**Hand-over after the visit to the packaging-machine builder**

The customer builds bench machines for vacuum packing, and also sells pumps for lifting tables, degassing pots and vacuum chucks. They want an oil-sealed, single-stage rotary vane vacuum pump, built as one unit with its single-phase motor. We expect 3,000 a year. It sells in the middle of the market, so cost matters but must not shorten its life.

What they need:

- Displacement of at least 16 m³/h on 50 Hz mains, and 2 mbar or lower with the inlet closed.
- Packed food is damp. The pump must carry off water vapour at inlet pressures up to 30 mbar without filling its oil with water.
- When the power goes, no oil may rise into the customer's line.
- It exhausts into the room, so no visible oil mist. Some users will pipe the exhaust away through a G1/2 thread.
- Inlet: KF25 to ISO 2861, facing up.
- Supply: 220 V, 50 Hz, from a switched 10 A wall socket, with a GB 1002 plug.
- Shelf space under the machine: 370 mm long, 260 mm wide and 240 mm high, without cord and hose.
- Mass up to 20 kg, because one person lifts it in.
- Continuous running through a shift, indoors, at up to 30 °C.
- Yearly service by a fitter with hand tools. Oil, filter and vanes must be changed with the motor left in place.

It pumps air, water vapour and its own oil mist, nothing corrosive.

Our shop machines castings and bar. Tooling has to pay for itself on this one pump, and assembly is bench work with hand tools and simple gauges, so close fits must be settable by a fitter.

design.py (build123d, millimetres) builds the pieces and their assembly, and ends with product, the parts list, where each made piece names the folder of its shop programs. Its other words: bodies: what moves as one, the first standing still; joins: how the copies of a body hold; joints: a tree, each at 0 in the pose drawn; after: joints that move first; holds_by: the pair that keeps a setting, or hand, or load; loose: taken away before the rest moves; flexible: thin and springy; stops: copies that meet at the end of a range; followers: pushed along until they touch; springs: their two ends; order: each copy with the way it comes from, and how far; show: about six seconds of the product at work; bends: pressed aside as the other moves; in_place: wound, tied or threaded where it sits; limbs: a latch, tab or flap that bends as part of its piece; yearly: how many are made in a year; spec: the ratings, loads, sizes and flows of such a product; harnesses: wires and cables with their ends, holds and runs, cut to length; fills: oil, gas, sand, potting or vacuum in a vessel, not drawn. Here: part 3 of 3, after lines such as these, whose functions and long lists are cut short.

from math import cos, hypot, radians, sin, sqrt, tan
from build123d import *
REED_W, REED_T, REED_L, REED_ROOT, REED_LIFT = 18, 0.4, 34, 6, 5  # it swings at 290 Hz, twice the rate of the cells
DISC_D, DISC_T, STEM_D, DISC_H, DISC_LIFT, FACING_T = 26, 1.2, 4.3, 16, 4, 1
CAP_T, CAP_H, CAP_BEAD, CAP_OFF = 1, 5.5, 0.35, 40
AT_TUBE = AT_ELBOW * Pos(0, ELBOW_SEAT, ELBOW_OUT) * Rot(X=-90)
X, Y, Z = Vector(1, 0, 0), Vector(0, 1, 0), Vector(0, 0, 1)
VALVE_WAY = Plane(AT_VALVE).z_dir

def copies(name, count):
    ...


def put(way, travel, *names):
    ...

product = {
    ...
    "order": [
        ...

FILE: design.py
        {"put": ["Tank bolt-1", "Tank bolt-3"], "path": [21 * X, -30 * Z]}, {"put": ["Tank bolt-2", "Tank bolt-4"], "path": [21 * X, 70 * Z]},
        *[step for k, name in enumerate(("Feed jet", "Return jet"), 1) for step in (
            {"group": name, "steps": [{"put": [f"{name}-1"]}, *[put(Y, 30, f"Jet {part}-{k}") for part in ("washer", "screen", "ring")]]},
            put(-Y, 35, f"@{name}"))],
        {"group": "filter", "steps": [{"put": ["Mist filter-1"]}, put(Y, 15, "Filter ring-1")]},
        put(-Y, 180, "@filter"), put(-Y, 40, "Filter spring-1"), put(-Y, 10, "Cover gasket-1"), put(-Y, 20, "Exhaust cover-1"),
        put(-Y, 25, *copies("Exhaust screw", 4)), put(Z, 10, "Fill ring-1"), put(Z, 20, "Fill plug-1"),
        put(Z, 30, "Guide pin-1"), put(Z, 25, "Check spring-1"),
        {"group": "disc", "steps": [{"put": ["Check disc-1"]}, put(Z, 5, "Disc facing-1")]},
        put(Z, 25, "@disc"), put(Z, 10, "Inlet ring-1"), put(Z, 15, "Inlet flange-1"), put(Z, 25, *copies("Inlet screw", 4)),
        put(Z, 25, "Inlet screen-1"), put(Z, 10, "Adapter ring-1"), put(Z, 25, "Inlet adapter-1"),
        put(-Y, 15, "Ballast disc-1"), put(-Y, 15, "Ballast elbow-1"), put(Plane(AT_TUBE).z_dir, 20, "Ballast tube-1"), put(VALVE_WAY, 12, "Ballast coupling-1"),
        put(VALVE_WAY, 10, "Ballast valve-1", "Ballast filter-1", "Ballast needle-1", "Ballast nut-1"),
        *[put(-Z, 15, foot, stud) for foot, stud in zip(copies("Foot", 4), copies("Foot stud", 4))],
        put(Z, 20, "Terminal box-1"), put(Z, 45, *copies("Box screw", 2)), {"put": ["Gland nut-1"], "path": [-2 * Y, 40 * Z]}, put(Y, 20, "Cable gland-1", "Gland seal-1"),
        put(Z, 35, "Terminal strip-1", "Strip inserts-1"), put(Z, 35, *copies("Strip screw", 2)),
        {"put": ["Mains cord-1", "Mains plug-1", "Plug pins-1"], "in_place": "threaded"}, {"put": ["Cord tie-1"], "in_place": "tied"},
        put(Z, 45, "Earth star washer-1"), put(Z, 45, "Earth lock washer-1"), put(Z, 45, "Earth screw-1"), put(Z, 40, "Capacitor-1"), put(Z, 40, "Capacitor screw-1"),
        put(Z, 15, "Lid gasket-1"), put(Z, 20, "Box lid-1"), put(Z, 20, *copies("Lid screw", 4)),
        put(Z, 10, "Dust cap-1"),
    ],
    "show": [
        {"move": {"dust cap": CAP_OFF}, "seconds": 1},
        {"move": {"check valve": DISC_LIFT, "reed": REED_LIFT, "shaft": 180}, "seconds": 1},
        {"move": {"shaft": 1260}, "seconds": 3, "steady": True},
        {"move": {"check valve": 0, "reed": 0, "shaft": 1440}, "seconds": 1},
    ],
}
